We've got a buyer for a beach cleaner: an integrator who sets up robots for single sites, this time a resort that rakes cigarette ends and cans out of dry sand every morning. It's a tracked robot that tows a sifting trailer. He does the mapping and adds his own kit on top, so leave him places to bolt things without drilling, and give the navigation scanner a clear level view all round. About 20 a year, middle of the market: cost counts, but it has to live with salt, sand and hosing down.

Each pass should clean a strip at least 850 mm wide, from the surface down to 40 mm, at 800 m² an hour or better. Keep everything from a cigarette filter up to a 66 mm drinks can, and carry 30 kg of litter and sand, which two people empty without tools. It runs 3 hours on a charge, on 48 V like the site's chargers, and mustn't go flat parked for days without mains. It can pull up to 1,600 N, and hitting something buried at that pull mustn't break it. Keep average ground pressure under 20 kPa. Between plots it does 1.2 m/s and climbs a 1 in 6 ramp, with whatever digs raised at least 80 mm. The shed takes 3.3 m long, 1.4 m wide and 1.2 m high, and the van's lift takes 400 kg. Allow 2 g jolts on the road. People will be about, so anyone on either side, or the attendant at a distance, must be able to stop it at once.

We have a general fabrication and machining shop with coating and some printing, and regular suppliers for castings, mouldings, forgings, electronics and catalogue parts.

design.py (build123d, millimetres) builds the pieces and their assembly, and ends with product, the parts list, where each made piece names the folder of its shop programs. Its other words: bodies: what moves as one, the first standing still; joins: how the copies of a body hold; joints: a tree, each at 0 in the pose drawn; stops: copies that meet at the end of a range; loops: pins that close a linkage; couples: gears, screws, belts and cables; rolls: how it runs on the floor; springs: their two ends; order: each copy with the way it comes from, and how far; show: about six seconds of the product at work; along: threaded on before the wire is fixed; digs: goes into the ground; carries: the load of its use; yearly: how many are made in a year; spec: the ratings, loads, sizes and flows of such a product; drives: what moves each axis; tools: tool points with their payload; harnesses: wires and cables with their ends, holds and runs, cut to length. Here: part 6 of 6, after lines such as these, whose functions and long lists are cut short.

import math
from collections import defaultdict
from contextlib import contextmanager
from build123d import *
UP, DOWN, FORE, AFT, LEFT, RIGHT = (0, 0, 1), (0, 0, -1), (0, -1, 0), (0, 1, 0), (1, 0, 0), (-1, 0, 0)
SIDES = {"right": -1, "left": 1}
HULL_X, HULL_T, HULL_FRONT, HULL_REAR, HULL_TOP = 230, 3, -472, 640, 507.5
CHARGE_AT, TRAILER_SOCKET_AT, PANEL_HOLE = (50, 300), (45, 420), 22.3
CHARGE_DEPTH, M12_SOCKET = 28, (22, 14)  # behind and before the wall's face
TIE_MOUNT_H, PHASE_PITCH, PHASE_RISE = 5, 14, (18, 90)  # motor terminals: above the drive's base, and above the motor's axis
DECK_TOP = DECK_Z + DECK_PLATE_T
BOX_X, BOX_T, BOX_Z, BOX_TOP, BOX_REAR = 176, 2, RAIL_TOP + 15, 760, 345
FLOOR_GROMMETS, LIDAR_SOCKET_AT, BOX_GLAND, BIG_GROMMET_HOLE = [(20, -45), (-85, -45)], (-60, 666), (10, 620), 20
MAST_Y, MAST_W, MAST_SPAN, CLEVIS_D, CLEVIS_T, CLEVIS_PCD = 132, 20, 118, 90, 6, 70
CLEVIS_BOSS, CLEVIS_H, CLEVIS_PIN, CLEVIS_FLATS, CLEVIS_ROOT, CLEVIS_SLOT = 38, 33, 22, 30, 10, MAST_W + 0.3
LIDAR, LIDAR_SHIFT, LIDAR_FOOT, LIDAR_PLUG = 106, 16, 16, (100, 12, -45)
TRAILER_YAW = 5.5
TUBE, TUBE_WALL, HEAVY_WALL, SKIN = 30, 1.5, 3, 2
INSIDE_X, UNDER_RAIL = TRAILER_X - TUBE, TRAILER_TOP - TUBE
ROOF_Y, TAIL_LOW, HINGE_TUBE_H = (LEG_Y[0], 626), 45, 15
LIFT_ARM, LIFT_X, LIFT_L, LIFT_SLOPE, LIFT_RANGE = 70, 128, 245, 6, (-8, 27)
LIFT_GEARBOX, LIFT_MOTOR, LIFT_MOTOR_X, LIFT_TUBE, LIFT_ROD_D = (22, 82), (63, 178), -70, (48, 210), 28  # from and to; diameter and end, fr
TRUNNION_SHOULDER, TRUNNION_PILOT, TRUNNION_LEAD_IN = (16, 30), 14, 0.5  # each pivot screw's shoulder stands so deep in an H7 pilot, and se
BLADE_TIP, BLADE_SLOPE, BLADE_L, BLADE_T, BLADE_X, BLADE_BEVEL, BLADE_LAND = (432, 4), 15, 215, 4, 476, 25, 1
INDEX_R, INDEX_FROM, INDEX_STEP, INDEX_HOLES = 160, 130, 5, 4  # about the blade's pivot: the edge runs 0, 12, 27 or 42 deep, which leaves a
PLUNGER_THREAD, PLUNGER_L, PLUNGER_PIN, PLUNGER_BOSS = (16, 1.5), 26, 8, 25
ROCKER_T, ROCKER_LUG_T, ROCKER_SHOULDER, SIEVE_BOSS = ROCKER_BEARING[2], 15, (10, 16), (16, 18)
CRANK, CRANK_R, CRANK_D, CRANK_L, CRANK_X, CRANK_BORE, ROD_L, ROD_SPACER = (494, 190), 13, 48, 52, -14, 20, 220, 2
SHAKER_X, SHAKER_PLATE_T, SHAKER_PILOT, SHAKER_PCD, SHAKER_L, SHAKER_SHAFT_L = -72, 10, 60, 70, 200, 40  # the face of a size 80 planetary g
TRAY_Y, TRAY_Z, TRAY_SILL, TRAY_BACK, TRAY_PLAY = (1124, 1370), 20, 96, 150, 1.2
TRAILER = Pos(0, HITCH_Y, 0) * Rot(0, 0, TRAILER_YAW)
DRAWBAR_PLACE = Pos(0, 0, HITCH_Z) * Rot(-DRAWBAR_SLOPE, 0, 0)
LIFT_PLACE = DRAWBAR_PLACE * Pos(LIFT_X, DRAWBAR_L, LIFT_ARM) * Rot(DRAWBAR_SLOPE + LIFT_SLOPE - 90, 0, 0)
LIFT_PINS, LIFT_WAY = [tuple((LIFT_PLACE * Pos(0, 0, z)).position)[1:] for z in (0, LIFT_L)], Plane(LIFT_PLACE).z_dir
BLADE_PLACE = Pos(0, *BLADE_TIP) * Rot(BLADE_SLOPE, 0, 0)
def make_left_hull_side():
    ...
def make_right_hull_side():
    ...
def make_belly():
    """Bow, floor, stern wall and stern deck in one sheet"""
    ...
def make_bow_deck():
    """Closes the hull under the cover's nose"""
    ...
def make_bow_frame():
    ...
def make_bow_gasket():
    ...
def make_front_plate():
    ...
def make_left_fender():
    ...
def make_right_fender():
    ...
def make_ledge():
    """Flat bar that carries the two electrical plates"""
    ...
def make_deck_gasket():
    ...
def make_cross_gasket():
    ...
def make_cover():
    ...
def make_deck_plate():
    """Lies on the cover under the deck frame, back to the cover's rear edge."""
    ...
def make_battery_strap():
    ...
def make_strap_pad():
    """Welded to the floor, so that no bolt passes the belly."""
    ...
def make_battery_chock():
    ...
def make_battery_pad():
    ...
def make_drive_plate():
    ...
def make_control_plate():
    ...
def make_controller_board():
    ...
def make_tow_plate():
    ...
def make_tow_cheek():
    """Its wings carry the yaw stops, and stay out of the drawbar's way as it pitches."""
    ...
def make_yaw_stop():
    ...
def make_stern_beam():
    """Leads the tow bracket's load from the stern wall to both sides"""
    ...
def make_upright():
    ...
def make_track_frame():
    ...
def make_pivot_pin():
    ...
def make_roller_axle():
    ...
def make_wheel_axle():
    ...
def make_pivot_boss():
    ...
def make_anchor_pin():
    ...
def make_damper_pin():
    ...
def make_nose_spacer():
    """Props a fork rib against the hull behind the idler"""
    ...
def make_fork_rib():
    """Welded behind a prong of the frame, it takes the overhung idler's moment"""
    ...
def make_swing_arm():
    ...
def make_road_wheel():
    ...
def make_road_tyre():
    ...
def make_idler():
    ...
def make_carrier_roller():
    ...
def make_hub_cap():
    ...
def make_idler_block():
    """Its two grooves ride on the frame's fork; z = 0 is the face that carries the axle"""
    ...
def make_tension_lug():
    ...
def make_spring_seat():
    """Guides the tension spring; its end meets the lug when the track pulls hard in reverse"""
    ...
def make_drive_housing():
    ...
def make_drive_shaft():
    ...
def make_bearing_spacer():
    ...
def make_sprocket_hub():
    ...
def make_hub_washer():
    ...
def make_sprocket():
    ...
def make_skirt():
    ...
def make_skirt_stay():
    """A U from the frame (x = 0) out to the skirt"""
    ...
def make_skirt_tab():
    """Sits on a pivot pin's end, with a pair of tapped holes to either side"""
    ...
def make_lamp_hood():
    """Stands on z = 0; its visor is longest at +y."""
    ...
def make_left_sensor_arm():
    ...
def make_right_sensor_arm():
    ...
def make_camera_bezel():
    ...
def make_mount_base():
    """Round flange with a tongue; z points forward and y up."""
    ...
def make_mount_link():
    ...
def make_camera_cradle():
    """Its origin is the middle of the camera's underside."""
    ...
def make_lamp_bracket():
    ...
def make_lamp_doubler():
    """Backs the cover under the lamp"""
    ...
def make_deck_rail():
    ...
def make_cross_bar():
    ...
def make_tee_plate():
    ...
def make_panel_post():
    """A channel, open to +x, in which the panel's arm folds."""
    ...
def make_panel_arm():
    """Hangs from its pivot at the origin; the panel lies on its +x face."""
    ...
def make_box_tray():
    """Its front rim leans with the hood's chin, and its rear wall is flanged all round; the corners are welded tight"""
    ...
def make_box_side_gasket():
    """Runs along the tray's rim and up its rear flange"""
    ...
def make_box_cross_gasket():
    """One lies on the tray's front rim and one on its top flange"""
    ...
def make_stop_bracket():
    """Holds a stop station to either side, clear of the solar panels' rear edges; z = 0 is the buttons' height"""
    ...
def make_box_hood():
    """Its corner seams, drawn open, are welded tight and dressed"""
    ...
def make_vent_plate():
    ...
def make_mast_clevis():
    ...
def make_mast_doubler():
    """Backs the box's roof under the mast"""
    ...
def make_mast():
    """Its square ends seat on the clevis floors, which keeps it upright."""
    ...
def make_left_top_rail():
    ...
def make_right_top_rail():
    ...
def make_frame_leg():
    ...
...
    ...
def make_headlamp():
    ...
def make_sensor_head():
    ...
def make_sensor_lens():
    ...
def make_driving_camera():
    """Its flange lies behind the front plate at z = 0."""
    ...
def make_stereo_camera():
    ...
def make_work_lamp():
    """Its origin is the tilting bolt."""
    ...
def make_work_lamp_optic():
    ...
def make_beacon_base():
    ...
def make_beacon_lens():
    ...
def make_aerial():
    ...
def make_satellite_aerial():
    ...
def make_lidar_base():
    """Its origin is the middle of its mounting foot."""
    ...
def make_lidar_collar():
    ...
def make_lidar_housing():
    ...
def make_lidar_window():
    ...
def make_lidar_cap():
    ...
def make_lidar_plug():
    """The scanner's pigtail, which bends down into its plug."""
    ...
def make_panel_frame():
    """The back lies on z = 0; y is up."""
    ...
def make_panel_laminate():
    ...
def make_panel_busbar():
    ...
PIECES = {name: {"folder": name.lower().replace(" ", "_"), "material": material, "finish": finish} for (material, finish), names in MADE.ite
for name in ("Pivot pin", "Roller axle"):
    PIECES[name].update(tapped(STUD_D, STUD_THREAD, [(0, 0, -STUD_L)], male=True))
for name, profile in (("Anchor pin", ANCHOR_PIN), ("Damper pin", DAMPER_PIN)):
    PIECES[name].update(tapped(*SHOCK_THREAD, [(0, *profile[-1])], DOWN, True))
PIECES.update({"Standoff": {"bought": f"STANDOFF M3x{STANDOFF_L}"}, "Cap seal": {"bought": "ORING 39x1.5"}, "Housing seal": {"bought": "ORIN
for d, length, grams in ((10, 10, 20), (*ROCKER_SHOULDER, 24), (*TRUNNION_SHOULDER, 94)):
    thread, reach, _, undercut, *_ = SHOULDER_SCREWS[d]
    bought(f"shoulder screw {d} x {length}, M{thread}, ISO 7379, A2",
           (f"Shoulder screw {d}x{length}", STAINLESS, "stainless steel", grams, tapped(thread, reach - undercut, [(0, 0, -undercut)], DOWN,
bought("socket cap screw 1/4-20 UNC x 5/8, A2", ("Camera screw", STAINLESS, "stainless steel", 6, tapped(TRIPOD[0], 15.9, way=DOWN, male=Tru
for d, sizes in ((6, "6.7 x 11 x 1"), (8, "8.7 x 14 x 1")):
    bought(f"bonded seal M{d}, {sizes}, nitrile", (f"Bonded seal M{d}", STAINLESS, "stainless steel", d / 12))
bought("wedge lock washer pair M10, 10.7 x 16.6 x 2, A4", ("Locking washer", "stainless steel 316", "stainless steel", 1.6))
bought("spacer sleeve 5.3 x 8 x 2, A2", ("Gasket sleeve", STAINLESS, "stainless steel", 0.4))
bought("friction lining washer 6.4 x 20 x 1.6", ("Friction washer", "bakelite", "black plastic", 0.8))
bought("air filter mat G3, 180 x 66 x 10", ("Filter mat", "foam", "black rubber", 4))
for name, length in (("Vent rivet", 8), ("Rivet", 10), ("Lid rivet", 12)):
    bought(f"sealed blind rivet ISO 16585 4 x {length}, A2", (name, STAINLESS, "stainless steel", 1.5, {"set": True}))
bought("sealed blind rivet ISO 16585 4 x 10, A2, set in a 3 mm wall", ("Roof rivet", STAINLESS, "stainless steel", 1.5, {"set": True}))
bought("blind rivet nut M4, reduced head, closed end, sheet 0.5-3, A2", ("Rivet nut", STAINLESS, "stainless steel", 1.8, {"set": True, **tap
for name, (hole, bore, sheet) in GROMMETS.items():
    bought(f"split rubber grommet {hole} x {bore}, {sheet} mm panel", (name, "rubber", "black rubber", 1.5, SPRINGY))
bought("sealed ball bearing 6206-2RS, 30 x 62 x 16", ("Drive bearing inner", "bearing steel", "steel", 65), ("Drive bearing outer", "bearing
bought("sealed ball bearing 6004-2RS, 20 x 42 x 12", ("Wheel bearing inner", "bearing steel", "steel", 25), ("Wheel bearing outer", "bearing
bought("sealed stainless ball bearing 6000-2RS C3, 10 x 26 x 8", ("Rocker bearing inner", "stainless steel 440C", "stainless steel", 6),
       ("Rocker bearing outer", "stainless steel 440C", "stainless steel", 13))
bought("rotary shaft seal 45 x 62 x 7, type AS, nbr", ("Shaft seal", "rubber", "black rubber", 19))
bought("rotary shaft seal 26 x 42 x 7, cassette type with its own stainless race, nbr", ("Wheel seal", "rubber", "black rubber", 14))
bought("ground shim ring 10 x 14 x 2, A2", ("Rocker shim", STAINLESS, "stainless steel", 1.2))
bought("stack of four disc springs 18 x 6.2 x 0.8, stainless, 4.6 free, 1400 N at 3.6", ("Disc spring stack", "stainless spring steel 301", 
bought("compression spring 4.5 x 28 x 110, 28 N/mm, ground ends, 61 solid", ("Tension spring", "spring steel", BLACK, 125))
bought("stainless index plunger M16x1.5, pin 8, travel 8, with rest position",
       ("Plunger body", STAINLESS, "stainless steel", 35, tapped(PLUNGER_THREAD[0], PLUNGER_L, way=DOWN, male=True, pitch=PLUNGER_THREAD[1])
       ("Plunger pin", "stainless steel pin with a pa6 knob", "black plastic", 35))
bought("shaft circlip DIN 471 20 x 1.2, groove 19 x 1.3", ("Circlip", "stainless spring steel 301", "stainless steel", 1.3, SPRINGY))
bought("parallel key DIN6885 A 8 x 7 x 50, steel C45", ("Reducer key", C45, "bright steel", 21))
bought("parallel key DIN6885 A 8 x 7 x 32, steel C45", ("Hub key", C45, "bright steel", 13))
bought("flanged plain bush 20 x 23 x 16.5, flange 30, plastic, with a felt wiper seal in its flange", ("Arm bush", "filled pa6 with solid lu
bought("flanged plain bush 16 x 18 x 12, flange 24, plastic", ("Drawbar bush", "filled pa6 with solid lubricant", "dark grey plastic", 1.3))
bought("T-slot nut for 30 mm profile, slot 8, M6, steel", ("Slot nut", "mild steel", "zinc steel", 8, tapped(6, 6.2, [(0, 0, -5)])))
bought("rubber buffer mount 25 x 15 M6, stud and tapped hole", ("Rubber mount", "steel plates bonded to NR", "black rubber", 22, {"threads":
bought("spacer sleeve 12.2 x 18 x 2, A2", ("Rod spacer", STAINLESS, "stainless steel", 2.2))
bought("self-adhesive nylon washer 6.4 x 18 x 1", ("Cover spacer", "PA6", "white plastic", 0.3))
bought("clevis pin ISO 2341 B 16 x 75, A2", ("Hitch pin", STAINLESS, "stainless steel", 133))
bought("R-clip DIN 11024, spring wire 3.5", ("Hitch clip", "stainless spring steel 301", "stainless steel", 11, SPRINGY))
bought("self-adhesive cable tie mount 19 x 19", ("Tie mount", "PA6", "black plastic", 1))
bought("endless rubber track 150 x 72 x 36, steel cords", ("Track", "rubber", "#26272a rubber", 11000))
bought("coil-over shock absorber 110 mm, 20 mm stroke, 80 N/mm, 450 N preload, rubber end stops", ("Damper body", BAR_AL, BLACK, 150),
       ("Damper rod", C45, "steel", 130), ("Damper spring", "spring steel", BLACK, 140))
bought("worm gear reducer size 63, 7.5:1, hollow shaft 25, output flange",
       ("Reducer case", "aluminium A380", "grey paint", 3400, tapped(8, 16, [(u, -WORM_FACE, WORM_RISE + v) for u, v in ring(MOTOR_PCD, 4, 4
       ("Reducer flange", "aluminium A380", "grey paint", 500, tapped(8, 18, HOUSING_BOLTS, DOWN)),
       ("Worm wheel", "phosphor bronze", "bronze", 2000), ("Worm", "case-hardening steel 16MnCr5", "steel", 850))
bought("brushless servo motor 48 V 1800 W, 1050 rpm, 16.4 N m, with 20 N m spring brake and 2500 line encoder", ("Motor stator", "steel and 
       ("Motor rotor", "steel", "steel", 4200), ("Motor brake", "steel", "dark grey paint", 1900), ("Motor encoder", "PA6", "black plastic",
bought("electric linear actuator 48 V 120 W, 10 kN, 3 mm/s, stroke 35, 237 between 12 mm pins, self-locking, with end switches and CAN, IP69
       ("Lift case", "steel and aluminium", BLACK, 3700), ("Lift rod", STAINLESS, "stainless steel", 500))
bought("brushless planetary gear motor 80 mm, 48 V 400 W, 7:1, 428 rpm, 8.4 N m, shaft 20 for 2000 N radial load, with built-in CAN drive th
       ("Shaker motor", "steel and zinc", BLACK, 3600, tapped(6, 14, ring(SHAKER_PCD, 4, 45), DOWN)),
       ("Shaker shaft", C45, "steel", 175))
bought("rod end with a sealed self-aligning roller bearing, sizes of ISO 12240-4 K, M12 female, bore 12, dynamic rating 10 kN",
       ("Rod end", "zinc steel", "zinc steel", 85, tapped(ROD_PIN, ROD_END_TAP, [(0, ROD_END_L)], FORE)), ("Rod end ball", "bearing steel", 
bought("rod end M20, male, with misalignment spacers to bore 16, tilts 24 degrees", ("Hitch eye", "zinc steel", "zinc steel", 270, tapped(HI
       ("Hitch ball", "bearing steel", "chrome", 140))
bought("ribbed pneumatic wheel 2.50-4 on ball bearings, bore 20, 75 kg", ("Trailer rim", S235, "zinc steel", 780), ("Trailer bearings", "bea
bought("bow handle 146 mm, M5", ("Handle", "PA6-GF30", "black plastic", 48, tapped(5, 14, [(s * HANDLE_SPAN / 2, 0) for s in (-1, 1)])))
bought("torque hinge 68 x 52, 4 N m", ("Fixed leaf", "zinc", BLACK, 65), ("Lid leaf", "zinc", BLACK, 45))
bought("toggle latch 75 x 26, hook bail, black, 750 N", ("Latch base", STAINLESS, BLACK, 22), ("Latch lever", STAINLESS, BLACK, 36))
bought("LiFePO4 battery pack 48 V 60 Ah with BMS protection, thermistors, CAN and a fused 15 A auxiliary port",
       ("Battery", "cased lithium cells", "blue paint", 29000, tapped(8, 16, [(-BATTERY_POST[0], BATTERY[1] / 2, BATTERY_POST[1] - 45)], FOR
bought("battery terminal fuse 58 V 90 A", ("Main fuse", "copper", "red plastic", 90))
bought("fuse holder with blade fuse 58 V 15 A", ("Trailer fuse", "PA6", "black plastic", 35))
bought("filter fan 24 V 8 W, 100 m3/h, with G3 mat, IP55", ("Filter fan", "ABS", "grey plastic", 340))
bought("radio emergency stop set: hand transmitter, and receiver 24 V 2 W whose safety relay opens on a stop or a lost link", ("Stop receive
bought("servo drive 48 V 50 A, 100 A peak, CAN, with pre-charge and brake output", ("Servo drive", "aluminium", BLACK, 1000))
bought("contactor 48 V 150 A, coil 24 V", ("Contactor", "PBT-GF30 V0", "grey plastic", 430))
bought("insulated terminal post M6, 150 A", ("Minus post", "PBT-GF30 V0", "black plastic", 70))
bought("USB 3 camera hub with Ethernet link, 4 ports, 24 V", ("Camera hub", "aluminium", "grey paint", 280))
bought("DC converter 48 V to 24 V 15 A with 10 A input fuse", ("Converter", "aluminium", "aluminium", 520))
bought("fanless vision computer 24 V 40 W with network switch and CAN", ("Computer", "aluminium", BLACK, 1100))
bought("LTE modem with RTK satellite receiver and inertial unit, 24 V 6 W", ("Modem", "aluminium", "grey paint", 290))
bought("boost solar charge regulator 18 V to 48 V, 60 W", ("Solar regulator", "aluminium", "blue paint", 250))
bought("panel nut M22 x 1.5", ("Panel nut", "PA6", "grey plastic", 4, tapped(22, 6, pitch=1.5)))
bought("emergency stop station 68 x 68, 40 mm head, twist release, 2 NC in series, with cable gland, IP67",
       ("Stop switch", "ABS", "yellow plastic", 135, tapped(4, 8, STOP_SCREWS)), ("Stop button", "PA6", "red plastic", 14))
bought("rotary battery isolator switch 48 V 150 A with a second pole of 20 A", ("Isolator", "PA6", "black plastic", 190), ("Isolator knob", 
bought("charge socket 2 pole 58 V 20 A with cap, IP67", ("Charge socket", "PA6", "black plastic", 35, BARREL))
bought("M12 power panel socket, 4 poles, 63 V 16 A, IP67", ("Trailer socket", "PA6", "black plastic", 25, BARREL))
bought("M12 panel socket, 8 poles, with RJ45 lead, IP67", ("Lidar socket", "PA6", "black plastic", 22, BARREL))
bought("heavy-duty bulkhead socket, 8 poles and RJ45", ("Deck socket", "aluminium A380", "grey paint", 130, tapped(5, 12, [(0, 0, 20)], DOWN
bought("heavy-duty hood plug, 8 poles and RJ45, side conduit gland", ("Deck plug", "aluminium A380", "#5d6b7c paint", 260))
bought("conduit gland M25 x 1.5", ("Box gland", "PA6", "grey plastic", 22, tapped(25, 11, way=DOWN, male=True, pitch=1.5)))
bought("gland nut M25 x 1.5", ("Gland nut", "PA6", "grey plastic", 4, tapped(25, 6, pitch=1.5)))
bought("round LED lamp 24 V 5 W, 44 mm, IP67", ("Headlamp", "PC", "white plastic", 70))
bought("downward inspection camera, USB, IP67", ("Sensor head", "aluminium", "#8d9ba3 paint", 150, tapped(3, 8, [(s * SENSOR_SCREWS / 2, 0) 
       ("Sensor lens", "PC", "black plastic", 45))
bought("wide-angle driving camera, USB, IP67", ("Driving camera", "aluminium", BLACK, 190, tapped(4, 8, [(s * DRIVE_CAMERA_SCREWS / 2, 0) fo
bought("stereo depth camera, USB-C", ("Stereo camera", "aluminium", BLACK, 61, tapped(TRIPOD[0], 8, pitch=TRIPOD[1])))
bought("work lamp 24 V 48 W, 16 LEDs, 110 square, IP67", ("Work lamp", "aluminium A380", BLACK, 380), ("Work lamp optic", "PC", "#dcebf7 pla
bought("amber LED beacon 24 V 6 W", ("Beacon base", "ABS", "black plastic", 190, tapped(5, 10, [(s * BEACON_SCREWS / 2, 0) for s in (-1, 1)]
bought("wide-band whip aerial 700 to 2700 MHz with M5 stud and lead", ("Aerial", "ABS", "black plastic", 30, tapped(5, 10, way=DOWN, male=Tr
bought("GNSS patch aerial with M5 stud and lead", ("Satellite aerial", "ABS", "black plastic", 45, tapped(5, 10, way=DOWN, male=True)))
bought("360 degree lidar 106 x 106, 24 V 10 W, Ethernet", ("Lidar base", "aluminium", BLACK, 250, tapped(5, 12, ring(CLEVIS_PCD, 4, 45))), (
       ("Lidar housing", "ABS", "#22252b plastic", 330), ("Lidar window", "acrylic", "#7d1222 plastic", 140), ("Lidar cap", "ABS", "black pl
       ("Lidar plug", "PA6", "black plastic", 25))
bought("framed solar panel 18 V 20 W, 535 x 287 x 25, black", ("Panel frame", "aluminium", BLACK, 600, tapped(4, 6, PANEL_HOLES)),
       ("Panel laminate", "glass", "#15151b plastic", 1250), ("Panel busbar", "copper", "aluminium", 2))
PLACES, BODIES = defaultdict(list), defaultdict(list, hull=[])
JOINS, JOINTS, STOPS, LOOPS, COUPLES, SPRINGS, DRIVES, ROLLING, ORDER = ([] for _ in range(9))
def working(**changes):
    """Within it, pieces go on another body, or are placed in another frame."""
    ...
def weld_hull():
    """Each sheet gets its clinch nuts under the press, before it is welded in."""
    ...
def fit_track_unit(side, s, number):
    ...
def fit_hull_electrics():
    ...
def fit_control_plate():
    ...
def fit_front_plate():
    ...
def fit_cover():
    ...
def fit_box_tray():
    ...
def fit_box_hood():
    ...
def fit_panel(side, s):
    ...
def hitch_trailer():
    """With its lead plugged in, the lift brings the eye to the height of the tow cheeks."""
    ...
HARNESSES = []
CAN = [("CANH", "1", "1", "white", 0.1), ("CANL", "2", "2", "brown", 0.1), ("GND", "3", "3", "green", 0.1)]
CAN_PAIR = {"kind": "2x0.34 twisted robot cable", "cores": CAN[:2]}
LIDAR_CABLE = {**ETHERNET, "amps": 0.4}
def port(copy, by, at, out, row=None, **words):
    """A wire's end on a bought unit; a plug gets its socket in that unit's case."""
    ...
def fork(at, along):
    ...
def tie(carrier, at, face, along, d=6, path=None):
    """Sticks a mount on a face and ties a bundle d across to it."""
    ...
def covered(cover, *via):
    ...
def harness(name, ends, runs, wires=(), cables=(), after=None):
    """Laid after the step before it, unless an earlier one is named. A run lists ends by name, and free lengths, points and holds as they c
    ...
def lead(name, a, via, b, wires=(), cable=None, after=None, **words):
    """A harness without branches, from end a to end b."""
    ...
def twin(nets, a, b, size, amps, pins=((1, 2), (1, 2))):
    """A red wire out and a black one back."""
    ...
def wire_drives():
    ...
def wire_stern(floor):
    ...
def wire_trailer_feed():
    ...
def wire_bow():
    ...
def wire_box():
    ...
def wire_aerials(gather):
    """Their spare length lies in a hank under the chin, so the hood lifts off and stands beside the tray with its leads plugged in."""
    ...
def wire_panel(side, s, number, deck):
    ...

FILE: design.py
def wire_lidar():
    head, (x, z) = BOX_TOP + 2 * CLEVIS_PIN + MAST_SPAN + LIDAR_FOOT, LIDAR_SOCKET_AT
    lead("Lidar lead", port("Lidar plug-1", "lead", (0, MAST_Y + LIDAR_SHIFT + LIDAR_PLUG[0], head + LIDAR_PLUG[2]), DOWN),
         [170, tie("Box hood-1", (0, BOX_REAR - 20, BOX_TOP), UP, AFT), 240, (x / 3, BOX_REAR + 70, BOX_TOP - 5), (x, BOX_REAR + 95, z + 35)],
         port("Lidar socket-1", "M12 8", (x, BOX_REAR + M12_SOCKET[1], z), AFT), cable=LIDAR_CABLE)


def wire_trailer():
    """A potted Y on the drawbar parts the lead for the sieve motor and the lift."""
    plug = port("Trailer socket-1", "M12 power 4", (TRAILER_SOCKET_AT[0], HULL_REAR + M12_SOCKET[1], TRAILER_SOCKET_AT[1]), AFT)
    legs, bus = (("plug", "y", 12.5), ("y", "motor", 10), ("y", "lift", 2.5)), [(net, pin, pin, *rest) for (net, _, _, *rest), pin in zip(CAN, "34")]
    with working(body="drawbar", frame=TRAILER * DRAWBAR_PLACE):
        bar = [tie("Drawbar-1", (0, y, TUBE / 2), UP, AFT, 10) for y in (130, 230)]
        splice = fork((0, 180, TUBE / 2 + TIE_MOUNT_H + 5), AFT)
    with working(body="trailer", frame=TRAILER):
        mouth = [tie("Roof tube-1", (x, ROOF_Y[0], UNDER_RAIL), DOWN, along, 9, [(0, 0, -20), (0, -120, 0)]) for x, along in ((-150, (-2, 1, 0)), (-385, (-1, 1, 0)))]
        harness("Trailer lead",
                {"plug": plug, "y": {"by": "splice", "body": "drawbar", **splice},
                 "motor": port("Shaker motor-1", "lead", (SHAKER_X - SHAKER_L, *CRANK), RIGHT),
                 "lift": port("Lift case-1", "lead", (LIFT_PLACE * Pos(LIFT_MOTOR_X, 0, LIFT_GEARBOX[0])).position, -LIFT_WAY)},
                [covered("sleeve", "plug", 380, bar[0], 50, "y", 50, bar[1]), covered("sleeve", bar[1], 230, "lift"), covered("sleeve", bar[1], 300, mouth[0]),
                 covered("green sleeve", mouth[0], 270, (-280, 402, 162), mouth[1], 175, "motor")],
                [wire for a, b, amps in legs for wire in twin(("TRAILER_48V", "GND"), a, b, "2.5 mm2 flex", amps)],
                [{**CAN_PAIR, "from": a, "to": b, "cores": bus} for a, b, _ in legs])


# ---------------------------------------------------------------- the build, step by step

weld_hull()
for number, (side, s) in enumerate(SIDES.items(), 1):
    fit_track_unit(side, s, number)
fit_hull_electrics()
auxiliary_ties = wire_drives()
fit_control_plate()
wire_stern(auxiliary_ties)
wire_trailer_feed()
fit_front_plate()
wire_bow()
fit_cover()
under_box = [tie("Deck plate-1", (x, y, DECK_TOP), UP, along) for x, y, along in ((-35, -88, LEFT), (-140, -80, LEFT), (140, -70, (-1, 1, 0)), (-20, -24, RIGHT))]
fit_box_tray()
wire_box()
fit_box_hood()
wire_aerials(under_box[0])
wire_lidar()
for number, ((side, s), ties) in enumerate(zip(SIDES.items(), ([under_box[1]], [under_box[2], 175, under_box[3]])), 1):
    fit_panel(side, s)
    wire_panel(side, s, number, ties)
hitch_trailer()
wire_trailer()


def placed(name, piece):
    return [place * piece for place in PLACES[name]]


if __name__ == "__main__":
    assembly = Compound(children=[
        *placed("Belly", make_belly()),  # Belly
        *placed("Clinch nut M4", make_clinch_nut(4)),  # Clinch nut M4
        *placed("Stern beam", make_stern_beam()),  # Stern beam
        *placed("Strap pad", make_strap_pad()),  # Strap pad
        *placed("Battery chock", make_battery_chock()),  # Battery chock
        *placed("Right hull side", make_right_hull_side()),  # Right hull side
        *placed("Right fender", make_right_fender()),  # Right fender
        *placed("Clinch nut M6", make_clinch_nut(6)),  # Clinch nut M6
        *placed("Ledge", make_ledge()),  # Ledge
        *placed("Left hull side", make_left_hull_side()),  # Left hull side
        *placed("Left fender", make_left_fender()),  # Left fender
        *placed("Bow deck", make_bow_deck()),  # Bow deck
        *placed("Bow frame", make_bow_frame()),  # Bow frame
        *placed("Drive housing", make_drive_housing()),  # Drive housing
        *placed("Drive bearing inner", make_drive_bearing_inner()),  # Drive bearing inner
        *placed("Drive bearing outer", make_drive_bearing_outer()),  # Drive bearing outer
        *placed("Bearing spacer", make_bearing_spacer()),  # Bearing spacer
        *placed("Housing seal", make_housing_seal()),  # Housing seal
        *placed("Shaft seal", make_shaft_seal()),  # Shaft seal
        *placed("Drive shaft", make_drive_shaft()),  # Drive shaft
        *placed("Reducer key", make_reducer_key()),  # Reducer key
        *placed("Hub key", make_hub_key()),  # Hub key
        *placed("Upright", make_upright()),  # Upright
        *placed("Bonded seal M8", make_bonded_seal(8)),  # Bonded seal M8
        *placed("Hex bolt M8x16", make_hex_bolt(8, 16)),  # Hex bolt M8x16
        *placed("Track frame", make_track_frame()),  # Track frame
        *placed("Anchor pin", make_anchor_pin()),  # Anchor pin
        *placed("Tension lug", make_tension_lug()),  # Tension lug
        *placed("Fork rib", make_fork_rib()),  # Fork rib
        *placed("Nose spacer", make_nose_spacer()),  # Nose spacer
        *placed("Idler block", make_idler_block()),  # Idler block
        *placed("Wheel axle", make_wheel_axle()),  # Wheel axle
        *placed("Threaded rod M10x175", make_threaded_rod(10, 175)),  # Threaded rod M10x175
        *placed("Thin nut M10", make_thin_nut(10)),  # Thin nut M10
        *placed("Nut M10", make_nut(10)),  # Nut M10
        *placed("Spring seat", make_spring_seat()),  # Spring seat
        *placed("Tension spring", make_tension_spring()),  # Tension spring
        *placed("Cap screw M6x8", make_cap_screw(6, 8)),  # Cap screw M6x8
        *placed("Idler", make_idler()),  # Idler
        *placed("Wheel bearing inner", make_wheel_bearing_inner()),  # Wheel bearing inner
        *placed("Wheel bearing outer", make_wheel_bearing_outer()),  # Wheel bearing outer
        *placed("Wheel seal", make_wheel_seal()),  # Wheel seal
        *placed("Circlip", make_circlip()),  # Circlip
        *placed("Hub cap", make_hub_cap()),  # Hub cap
        *placed("Cap seal", make_cap_seal()),  # Cap seal
        *placed("Pivot pin", make_pivot_pin()),  # Pivot pin
        *placed("Roller axle", make_roller_axle()),  # Roller axle
        *placed("Lock nut M16", make_lock_nut(16)),  # Lock nut M16
        *placed("Swing arm", make_swing_arm()),  # Swing arm
        *placed("Pivot boss", make_pivot_boss()),  # Pivot boss
        *placed("Damper pin", make_damper_pin()),  # Damper pin
        *placed("Arm bush", make_arm_bush()),  # Arm bush
        *placed("Road wheel", make_road_wheel()),  # Road wheel
        *placed("Road tyre", make_road_tyre()),  # Road tyre
        *placed("Damper body", make_damper_body()),  # Damper body
        *placed("Damper rod", make_damper_rod()),  # Damper rod
        *placed("Damper spring", make_damper_spring()),  # Damper spring
        *placed("Washer M10", make_washer(10)),  # Washer M10
        *placed("Lock nut M10", make_lock_nut(10)),  # Lock nut M10
        *placed("Carrier roller", make_carrier_roller()),  # Carrier roller
        *placed("Skirt stay", make_skirt_stay()),  # Skirt stay
        *placed("Button screw M6x16", make_button_screw(6, 16)),  # Button screw M6x16
        *placed("Hex bolt M8x45", make_hex_bolt(8, 45)),  # Hex bolt M8x45
        *placed("Reducer case", make_reducer_case()),  # Reducer case
        *placed("Reducer flange", make_reducer_flange()),  # Reducer flange
        *placed("Worm wheel", make_worm_wheel()),  # Worm wheel
        *placed("Worm", make_worm()),  # Worm
        *placed("Motor stator", make_motor_stator()),  # Motor stator
        *placed("Motor rotor", make_motor_rotor()),  # Motor rotor
        *placed("Motor brake", make_motor_brake()),  # Motor brake
        *placed("Motor encoder", make_motor_encoder()),  # Motor encoder
        *placed("Cap screw M8x25", make_cap_screw(8, 25)),  # Cap screw M8x25
        *placed("Cap screw M8x55", make_cap_screw(8, 55)),  # Cap screw M8x55
        *placed("Sprocket hub", make_sprocket_hub()),  # Sprocket hub
        *placed("Sprocket", make_sprocket()),  # Sprocket
        *placed("Hub washer", make_hub_washer()),  # Hub washer
        *placed("Locking washer", make_locking_washer()),  # Locking washer
        *placed("Hex bolt M10x25", make_hex_bolt(10, 25)),  # Hex bolt M10x25
        *placed("Track", make_track()),  # Track
        *placed("Skirt tab", make_skirt_tab()),  # Skirt tab
        *placed("Countersunk screw M6x16", make_countersunk_screw(6, 16)),  # Countersunk screw M6x16
        *placed("Skirt", make_skirt()),  # Skirt
        *placed("Button screw M6x10", make_button_screw(6, 10)),  # Button screw M6x10
        *placed("Tow plate", make_tow_plate()),  # Tow plate
        *placed("Tow cheek", make_tow_cheek()),  # Tow cheek
        *placed("Yaw stop", make_yaw_stop()),  # Yaw stop
        *placed("Hex bolt M10x20", make_hex_bolt(10, 20)),  # Hex bolt M10x20
        *placed("Filter fan", make_filter_fan()),  # Filter fan
        *placed("Button screw M4x12", make_button_screw(4, 12)),  # Button screw M4x12
        *placed("Filter mat", make_filter_mat()),  # Filter mat
        *placed("Isolator", make_isolator()),  # Isolator
        *placed("Isolator knob", make_isolator_knob()),  # Isolator knob
        *placed("Charge socket", make_charge_socket()),  # Charge socket
        *placed("Trailer socket", make_trailer_socket()),  # Trailer socket
        *placed("Panel nut", make_panel_nut()),  # Panel nut
        *placed("Deck socket", make_deck_socket()),  # Deck socket
        *placed("Button screw M4x10", make_button_screw(4, 10)),  # Button screw M4x10
        *placed("Battery", make_battery()),  # Battery
        *placed("Main fuse", make_main_fuse()),  # Main fuse
        *placed("Battery pad", make_battery_pad()),  # Battery pad
        *placed("Battery strap", make_battery_strap()),  # Battery strap
        *placed("Cap screw M8x12", make_cap_screw(8, 12)),  # Cap screw M8x12
        *placed("Drive plate", make_drive_plate()),  # Drive plate
        *placed("Servo drive", make_servo_drive()),  # Servo drive
        *placed("Contactor", make_contactor()),  # Contactor
        *placed("Minus post", make_minus_post()),  # Minus post
        *placed("Trailer fuse", make_trailer_fuse()),  # Trailer fuse
        *placed("Camera hub", make_camera_hub()),  # Camera hub
        *placed("Cap screw M4x8", make_cap_screw(4, 8)),  # Cap screw M4x8
        *placed("Button screw M5x10", make_button_screw(5, 10)),  # Button screw M5x10
        *placed("Tie mount", make_tie_mount()),  # Tie mount
        *placed("Control plate", make_control_plate()),  # Control plate
        *placed("Standoff", make_standoff()),  # Standoff
        *placed("Controller board", make_controller_board()),  # Controller board
        *placed("Cap screw M3x8", make_cap_screw(3, 8)),  # Cap screw M3x8
        *placed("Converter", make_converter()),  # Converter
        *placed("Bow gasket", make_bow_gasket()),  # Bow gasket
        *placed("Gasket sleeve", make_gasket_sleeve()),  # Gasket sleeve
        *placed("Front plate", make_front_plate()),  # Front plate
        *placed("Plate grommet", make_plate_grommet()),  # Plate grommet
        *placed("Driving camera", make_driving_camera()),  # Driving camera
        *placed("Camera bezel", make_camera_bezel()),  # Camera bezel
        *placed("Headlamp", make_headlamp()),  # Headlamp
        *placed("Lamp hood", make_lamp_hood()),  # Lamp hood
        *placed("Right sensor arm", make_right_sensor_arm()),  # Right sensor arm
        *placed("Cap screw M4x12", make_cap_screw(4, 12)),  # Cap screw M4x12
        *placed("Sensor head", make_sensor_head()),  # Sensor head
        *placed("Sensor lens", make_sensor_lens()),  # Sensor lens
        *placed("Button screw M3x14", make_button_screw(3, 14)),  # Button screw M3x14
        *placed("Left sensor arm", make_left_sensor_arm()),  # Left sensor arm
        *placed("Mount base", make_mount_base()),  # Mount base
        *placed("Camera cradle", make_camera_cradle()),  # Camera cradle
        *placed("Stereo camera", make_stereo_camera()),  # Stereo camera
        *placed("Washer M6", make_washer(6)),  # Washer M6
        *placed("Camera screw", make_camera_screw()),  # Camera screw
        *placed("Mount link", make_mount_link()),  # Mount link
        *placed("Cap screw M5x30", make_cap_screw(5, 30)),  # Cap screw M5x30
        *placed("Knurled nut M5", make_knurled_nut(5)),  # Knurled nut M5
        *placed("Button screw M5x12", make_button_screw(5, 12)),  # Button screw M5x12
        *placed("Latch base", make_latch_base()),  # Latch base
        *placed("Latch lever", make_latch_lever()),  # Latch lever
        *placed("Button screw M4x8", make_button_screw(4, 8)),  # Button screw M4x8
        *placed("Deck gasket", make_deck_gasket()),  # Deck gasket
        *placed("Cover spacer", make_cover_spacer()),  # Cover spacer
        *placed("Cross gasket", make_cross_gasket()),  # Cross gasket
        *placed("Cover", make_cover()),  # Cover
        *placed("Cover grommet", make_cover_grommet()),  # Cover grommet
        *placed("Deck plate", make_deck_plate()),  # Deck plate
        *placed("Deck rail", make_deck_rail()),  # Deck rail
        *placed("Slot nut", make_slot_nut()),  # Slot nut
        *placed("Bonded seal M6", make_bonded_seal(6)),  # Bonded seal M6
        *placed("Cap screw M6x20", make_cap_screw(6, 20)),  # Cap screw M6x20
        *placed("Cross bar", make_cross_bar()),  # Cross bar
        *placed("Tee plate", make_tee_plate()),  # Tee plate
        *placed("Panel post", make_panel_post()),  # Panel post
        *placed("Button screw M6x12", make_button_screw(6, 12)),  # Button screw M6x12
        *placed("Lamp bracket", make_lamp_bracket()),  # Lamp bracket
        *placed("Lamp doubler", make_lamp_doubler()),  # Lamp doubler
        *placed("Button screw M8x20", make_button_screw(8, 20)),  # Button screw M8x20
        *placed("Lock nut M8", make_lock_nut(8)),  # Lock nut M8
        *placed("Work lamp", make_work_lamp()),  # Work lamp
        *placed("Work lamp optic", make_work_lamp_optic()),  # Work lamp optic
        *placed("Cap screw M6x50", make_cap_screw(6, 50)),  # Cap screw M6x50
        *placed("Lock nut M6", make_lock_nut(6)),  # Lock nut M6
        *placed("Button screw M6x8", make_button_screw(6, 8)),  # Button screw M6x8
        *placed("Deck plug", make_deck_plug()),  # Deck plug
        *placed("Cap screw M5x40", make_cap_screw(5, 40)),  # Cap screw M5x40
        *placed("Rubber mount", make_rubber_mount()),  # Rubber mount
        *placed("Box tray", make_box_tray()),  # Box tray
        *placed("Box side gasket", make_box_side_gasket()),  # Box side gasket
        *placed("Box cross gasket", make_box_cross_gasket()),  # Box cross gasket
        *placed("Box grommet", make_box_grommet()),  # Box grommet
        *placed("Lidar socket", make_lidar_socket()),  # Lidar socket
        *placed("Box gland", make_box_gland()),  # Box gland
        *placed("Gland nut", make_gland_nut()),  # Gland nut
        *placed("Computer", make_computer()),  # Computer
        *placed("Modem", make_modem()),  # Modem
        *placed("Solar regulator", make_solar_regulator()),  # Solar regulator
        *placed("Stop receiver", make_stop_receiver()),  # Stop receiver
        *placed("Stop bracket", make_stop_bracket()),  # Stop bracket
        *placed("Stop switch", make_stop_switch()),  # Stop switch
        *placed("Stop button", make_stop_button()),  # Stop button
        *placed("Box hood", make_box_hood()),  # Box hood
        *placed("Vent plate", make_vent_plate()),  # Vent plate
        *placed("Rivet", make_rivet()),  # Rivet
        *placed("Beacon base", make_beacon_base()),  # Beacon base
        *placed("Beacon lens", make_beacon_lens()),  # Beacon lens
        *placed("Aerial", make_aerial()),  # Aerial
        *placed("Satellite aerial", make_satellite_aerial()),  # Satellite aerial
        *placed("Lock nut M5", make_lock_nut(5)),  # Lock nut M5
        *placed("Mast clevis", make_mast_clevis()),  # Mast clevis
        *placed("Mast doubler", make_mast_doubler()),  # Mast doubler
        *placed("Button screw M5x20", make_button_screw(5, 20)),  # Button screw M5x20
        *placed("Mast", make_mast()),  # Mast
        *placed("Lidar base", make_lidar_base()),  # Lidar base
        *placed("Lidar collar", make_lidar_collar()),  # Lidar collar
        *placed("Lidar housing", make_lidar_housing()),  # Lidar housing
        *placed("Lidar window", make_lidar_window()),  # Lidar window
        *placed("Lidar cap", make_lidar_cap()),  # Lidar cap
        *placed("Lidar plug", make_lidar_plug()),  # Lidar plug
        *placed("Button screw M5x16", make_button_screw(5, 16)),  # Button screw M5x16
        *placed("Cap screw M6x40", make_cap_screw(6, 40)),  # Cap screw M6x40
        *placed("Panel frame", make_panel_frame()),  # Panel frame
        *placed("Panel laminate", make_panel_laminate()),  # Panel laminate
        *placed("Panel busbar", make_panel_busbar()),  # Panel busbar
        *placed("Panel arm", make_panel_arm()),  # Panel arm
        *placed("Button screw M4x25", make_button_screw(4, 25)),  # Button screw M4x25
        *placed("Friction washer", make_friction_washer()),  # Friction washer
        *placed("Disc spring stack", make_disc_spring_stack()),  # Disc spring stack
        *placed("Right top rail", make_right_top_rail()),  # Right top rail
        *placed("Roof tube", make_roof_tube()),  # Roof tube
        *placed("Hinge tube", make_hinge_tube()),  # Hinge tube
        *placed("Cross tube", make_cross_tube()),  # Cross tube
        *placed("Left top rail", make_left_top_rail()),  # Left top rail
        *placed("Frame leg", make_frame_leg()),  # Frame leg
        *placed("Tail leg", make_tail_leg()),  # Tail leg
        *placed("Axle post", make_axle_post()),  # Axle post
        *placed("Stub axle", make_stub_axle()),  # Stub axle
        *placed("Rocker lug", make_rocker_lug()),  # Rocker lug
        *placed("Blade guide", make_blade_guide()),  # Blade guide
        *placed("Tray stop", make_tray_stop()),  # Tray stop
        *placed("Tube cap", make_tube_cap()),  # Tube cap
        *placed("King post", make_king_post()),  # King post
        *placed("Lift plate", make_lift_plate()),  # Lift plate
        *placed("Lift lug", make_lift_lug()),  # Lift lug
        *placed("Shaker plate", make_shaker_plate()),  # Shaker plate
        *placed("Sill", make_sill()),  # Sill
        *placed("Shelf", make_shelf()),  # Shelf
        *placed("Skid", make_skid()),  # Skid
        *placed("Apron", make_apron()),  # Apron
        *placed("Vent rivet", make_vent_rivet()),  # Vent rivet
        *placed("Roof rivet", make_roof_rivet()),  # Roof rivet
        *placed("Rivet nut", make_rivet_nut()),  # Rivet nut
        *placed("Drawbar bush", make_drawbar_bush()),  # Drawbar bush
        *placed("Blade", make_blade()),  # Blade
        *placed("Blade beam", make_blade_beam()),  # Blade beam
        *placed("Plunger boss", make_plunger_boss()),  # Plunger boss
        *placed("Shoulder screw 10x10", make_shoulder_screw(10, 10)),  # Shoulder screw 10x10
        *placed("Plunger body", make_plunger_body()),  # Plunger body
        *placed("Plunger pin", make_plunger_pin()),  # Plunger pin
        *placed("Shaker motor", make_shaker_motor()),  # Shaker motor
        *placed("Shaker shaft", make_shaker_shaft()),  # Shaker shaft
        *placed("Crank", make_crank()),  # Crank

        *placed("Set screw M6x12", make_set_screw(6, 12)),  # Set screw M6x12
        *placed("Sieve side", make_sieve_side()),  # Sieve side
        *placed("Sieve bar", make_sieve_bar()),  # Sieve bar
        *placed("Sieve bridge", make_sieve_bridge()),  # Sieve bridge
        *placed("Sieve boss", make_sieve_boss()),  # Sieve boss
        *placed("Sieve lug", make_sieve_lug()),  # Sieve lug
        *placed("Screen", make_screen()),  # Screen
        *placed("Riffle", make_riffle()),  # Riffle
        *placed("Button screw M4x30", make_button_screw(4, 30)),  # Button screw M4x30
        *placed("Lock nut M4", make_lock_nut(4)),  # Lock nut M4
        *placed("Rocker", make_rocker()),  # Rocker
        *placed("Rocker bearing inner", make_rocker_bearing_inner()),  # Rocker bearing inner
        *placed("Rocker bearing outer", make_rocker_bearing_outer()),  # Rocker bearing outer
        *placed("Rocker shim", make_rocker_shim()),  # Rocker shim
        *placed("Shoulder screw 10x16", make_shoulder_screw(*ROCKER_SHOULDER)),  # Shoulder screw 10x16
        *placed("Rod spacer", make_rod_spacer()),  # Rod spacer
        *placed("Threaded rod M12x160", make_threaded_rod(12, 160)),  # Threaded rod M12x160
        *placed("Thin nut M12", make_thin_nut(12)),  # Thin nut M12
        *placed("Rod end", make_rod_end()),  # Rod end
        *placed("Rod end ball", make_rod_end_ball()),  # Rod end ball
        *placed("Hex bolt M12x30", make_hex_bolt(12, 30)),  # Hex bolt M12x30
        *placed("Hex bolt M12x45", make_hex_bolt(12, 45)),  # Hex bolt M12x45
        *placed("Crank guard", make_crank_guard()),  # Crank guard
        *placed("Drawbar", make_drawbar()),  # Drawbar
        *placed("Drawbar plug", make_drawbar_plug()),  # Drawbar plug
        *placed("Drawbar trunnion", make_drawbar_trunnion()),  # Drawbar trunnion
        *placed("Lift horn", make_lift_horn()),  # Lift horn
        *placed("Hitch eye", make_hitch_eye()),  # Hitch eye
        *placed("Hitch ball", make_hitch_ball()),  # Hitch ball
        *placed("Thin nut M20", make_thin_nut(20)),  # Thin nut M20
        *placed("Shoulder screw 16x30", make_shoulder_screw(*TRUNNION_SHOULDER)),  # Shoulder screw 16x30
        *placed("Lift case", make_lift_case()),  # Lift case
        *placed("Lift rod", make_lift_rod()),  # Lift rod
        *placed("Hex bolt M12x55", make_hex_bolt(12, 55)),  # Hex bolt M12x55
        *placed("Lock nut M12", make_lock_nut(12)),  # Lock nut M12
        *placed("Trailer side", make_trailer_side()),  # Trailer side
        *placed("Trailer bearings", make_trailer_bearings()),  # Trailer bearings
        *placed("Trailer rim", make_trailer_rim()),  # Trailer rim
        *placed("Trailer tyre", make_trailer_tyre()),  # Trailer tyre
        *placed("Tail plate", make_tail_plate()),  # Tail plate
        *placed("Trailer top", make_trailer_top()),  # Trailer top
        *placed("Litter tray", make_litter_tray()),  # Litter tray
        *placed("Handle", make_handle()),  # Handle
        *placed("Handle plate", make_handle_plate()),  # Handle plate
        *placed("Countersunk screw M5x16", make_countersunk_screw(5, 16)),  # Countersunk screw M5x16
        *placed("Trailer lid", make_trailer_lid()),  # Trailer lid
        *placed("Fixed leaf", make_fixed_leaf()),  # Fixed leaf
        *placed("Lid leaf", make_lid_leaf()),  # Lid leaf
        *placed("Lid rivet", make_lid_rivet()),  # Lid rivet
        *placed("Button screw M4x16", make_button_screw(4, 16)),  # Button screw M4x16
        *placed("Hitch pin", make_hitch_pin()),  # Hitch pin
        *placed("Hitch clip", make_hitch_clip()),  # Hitch clip
    ])

IN_LINE = {"hitch.turn": -TRAILER_YAW, "hitch.lean": 0, "hitch.tilt": 0, "lift": 0}
LIFTED = {**IN_LINE, "hitch.lean": -16.43, "lift": LIFT_RANGE[1]}
product = {
    "name": "Tracked beach cleaning robot with sifting trailer",
    "yearly": 20,
    "pieces": PIECES,
    "bodies": dict(BODIES),
    "joins": JOINS,
    "joints": JOINTS,
    "stops": STOPS,
    "loops": LOOPS,
    "couples": COUPLES,
    "springs": SPRINGS,
    "drives": DRIVES,
    "rolls": {"along": FORE, "wheels": ROLLING},
    "digs": ["Blade-1", "Blade beam-1"],
    "harnesses": HARNESSES,
    "order": ORDER,
    "tools": [{"on": "Litter tray-1", "at": tuple((TRAILER * Pos(0, sum(TRAY_Y) / 2, TRAY_Z + SKIN)).position), "payload_kg": 30}],
    "carries": [{"on": ["Litter tray-1"], "newtons": 300}],
    "show": [{"move": {"right plunger": PLUNGER_PIN, "left plunger": PLUNGER_PIN, "right panel": 87, "left panel": 87, **IN_LINE}, "seconds": 0.8},
             {"move": {"blade": 2 * INDEX_STEP, **IN_LINE}, "seconds": 0.5},
             {"move": {"right plunger": 0, "left plunger": 0, **IN_LINE}, "seconds": 0.2},
             {"move": {"roll": 864, "right sprocket": 540, "left sprocket": 540, "crank": 2160, **IN_LINE}, "seconds": 3, "steady": True},
             {"move": {**IN_LINE, "hitch.lean": -4.98, "lift": 8}, "seconds": 0.3, "steady": True},
             {"move": LIFTED, "seconds": 0.7, "steady": True},
             {"move": {"lid": 174, **LIFTED}, "seconds": 0.8}],
    "spec": {"grams": 300000, "volts": 48, "run_hours": 3,
             "loads": [{"on": "Blade-1", "newtons": 1600, "way": AFT, "at": tuple((TRAILER * BLADE_PLACE * Pos(0, 10, BLADE_T)).position)},  # all that the tracks pull
                       {"joint": "right sprocket", "newton_metres": 200}]},
}
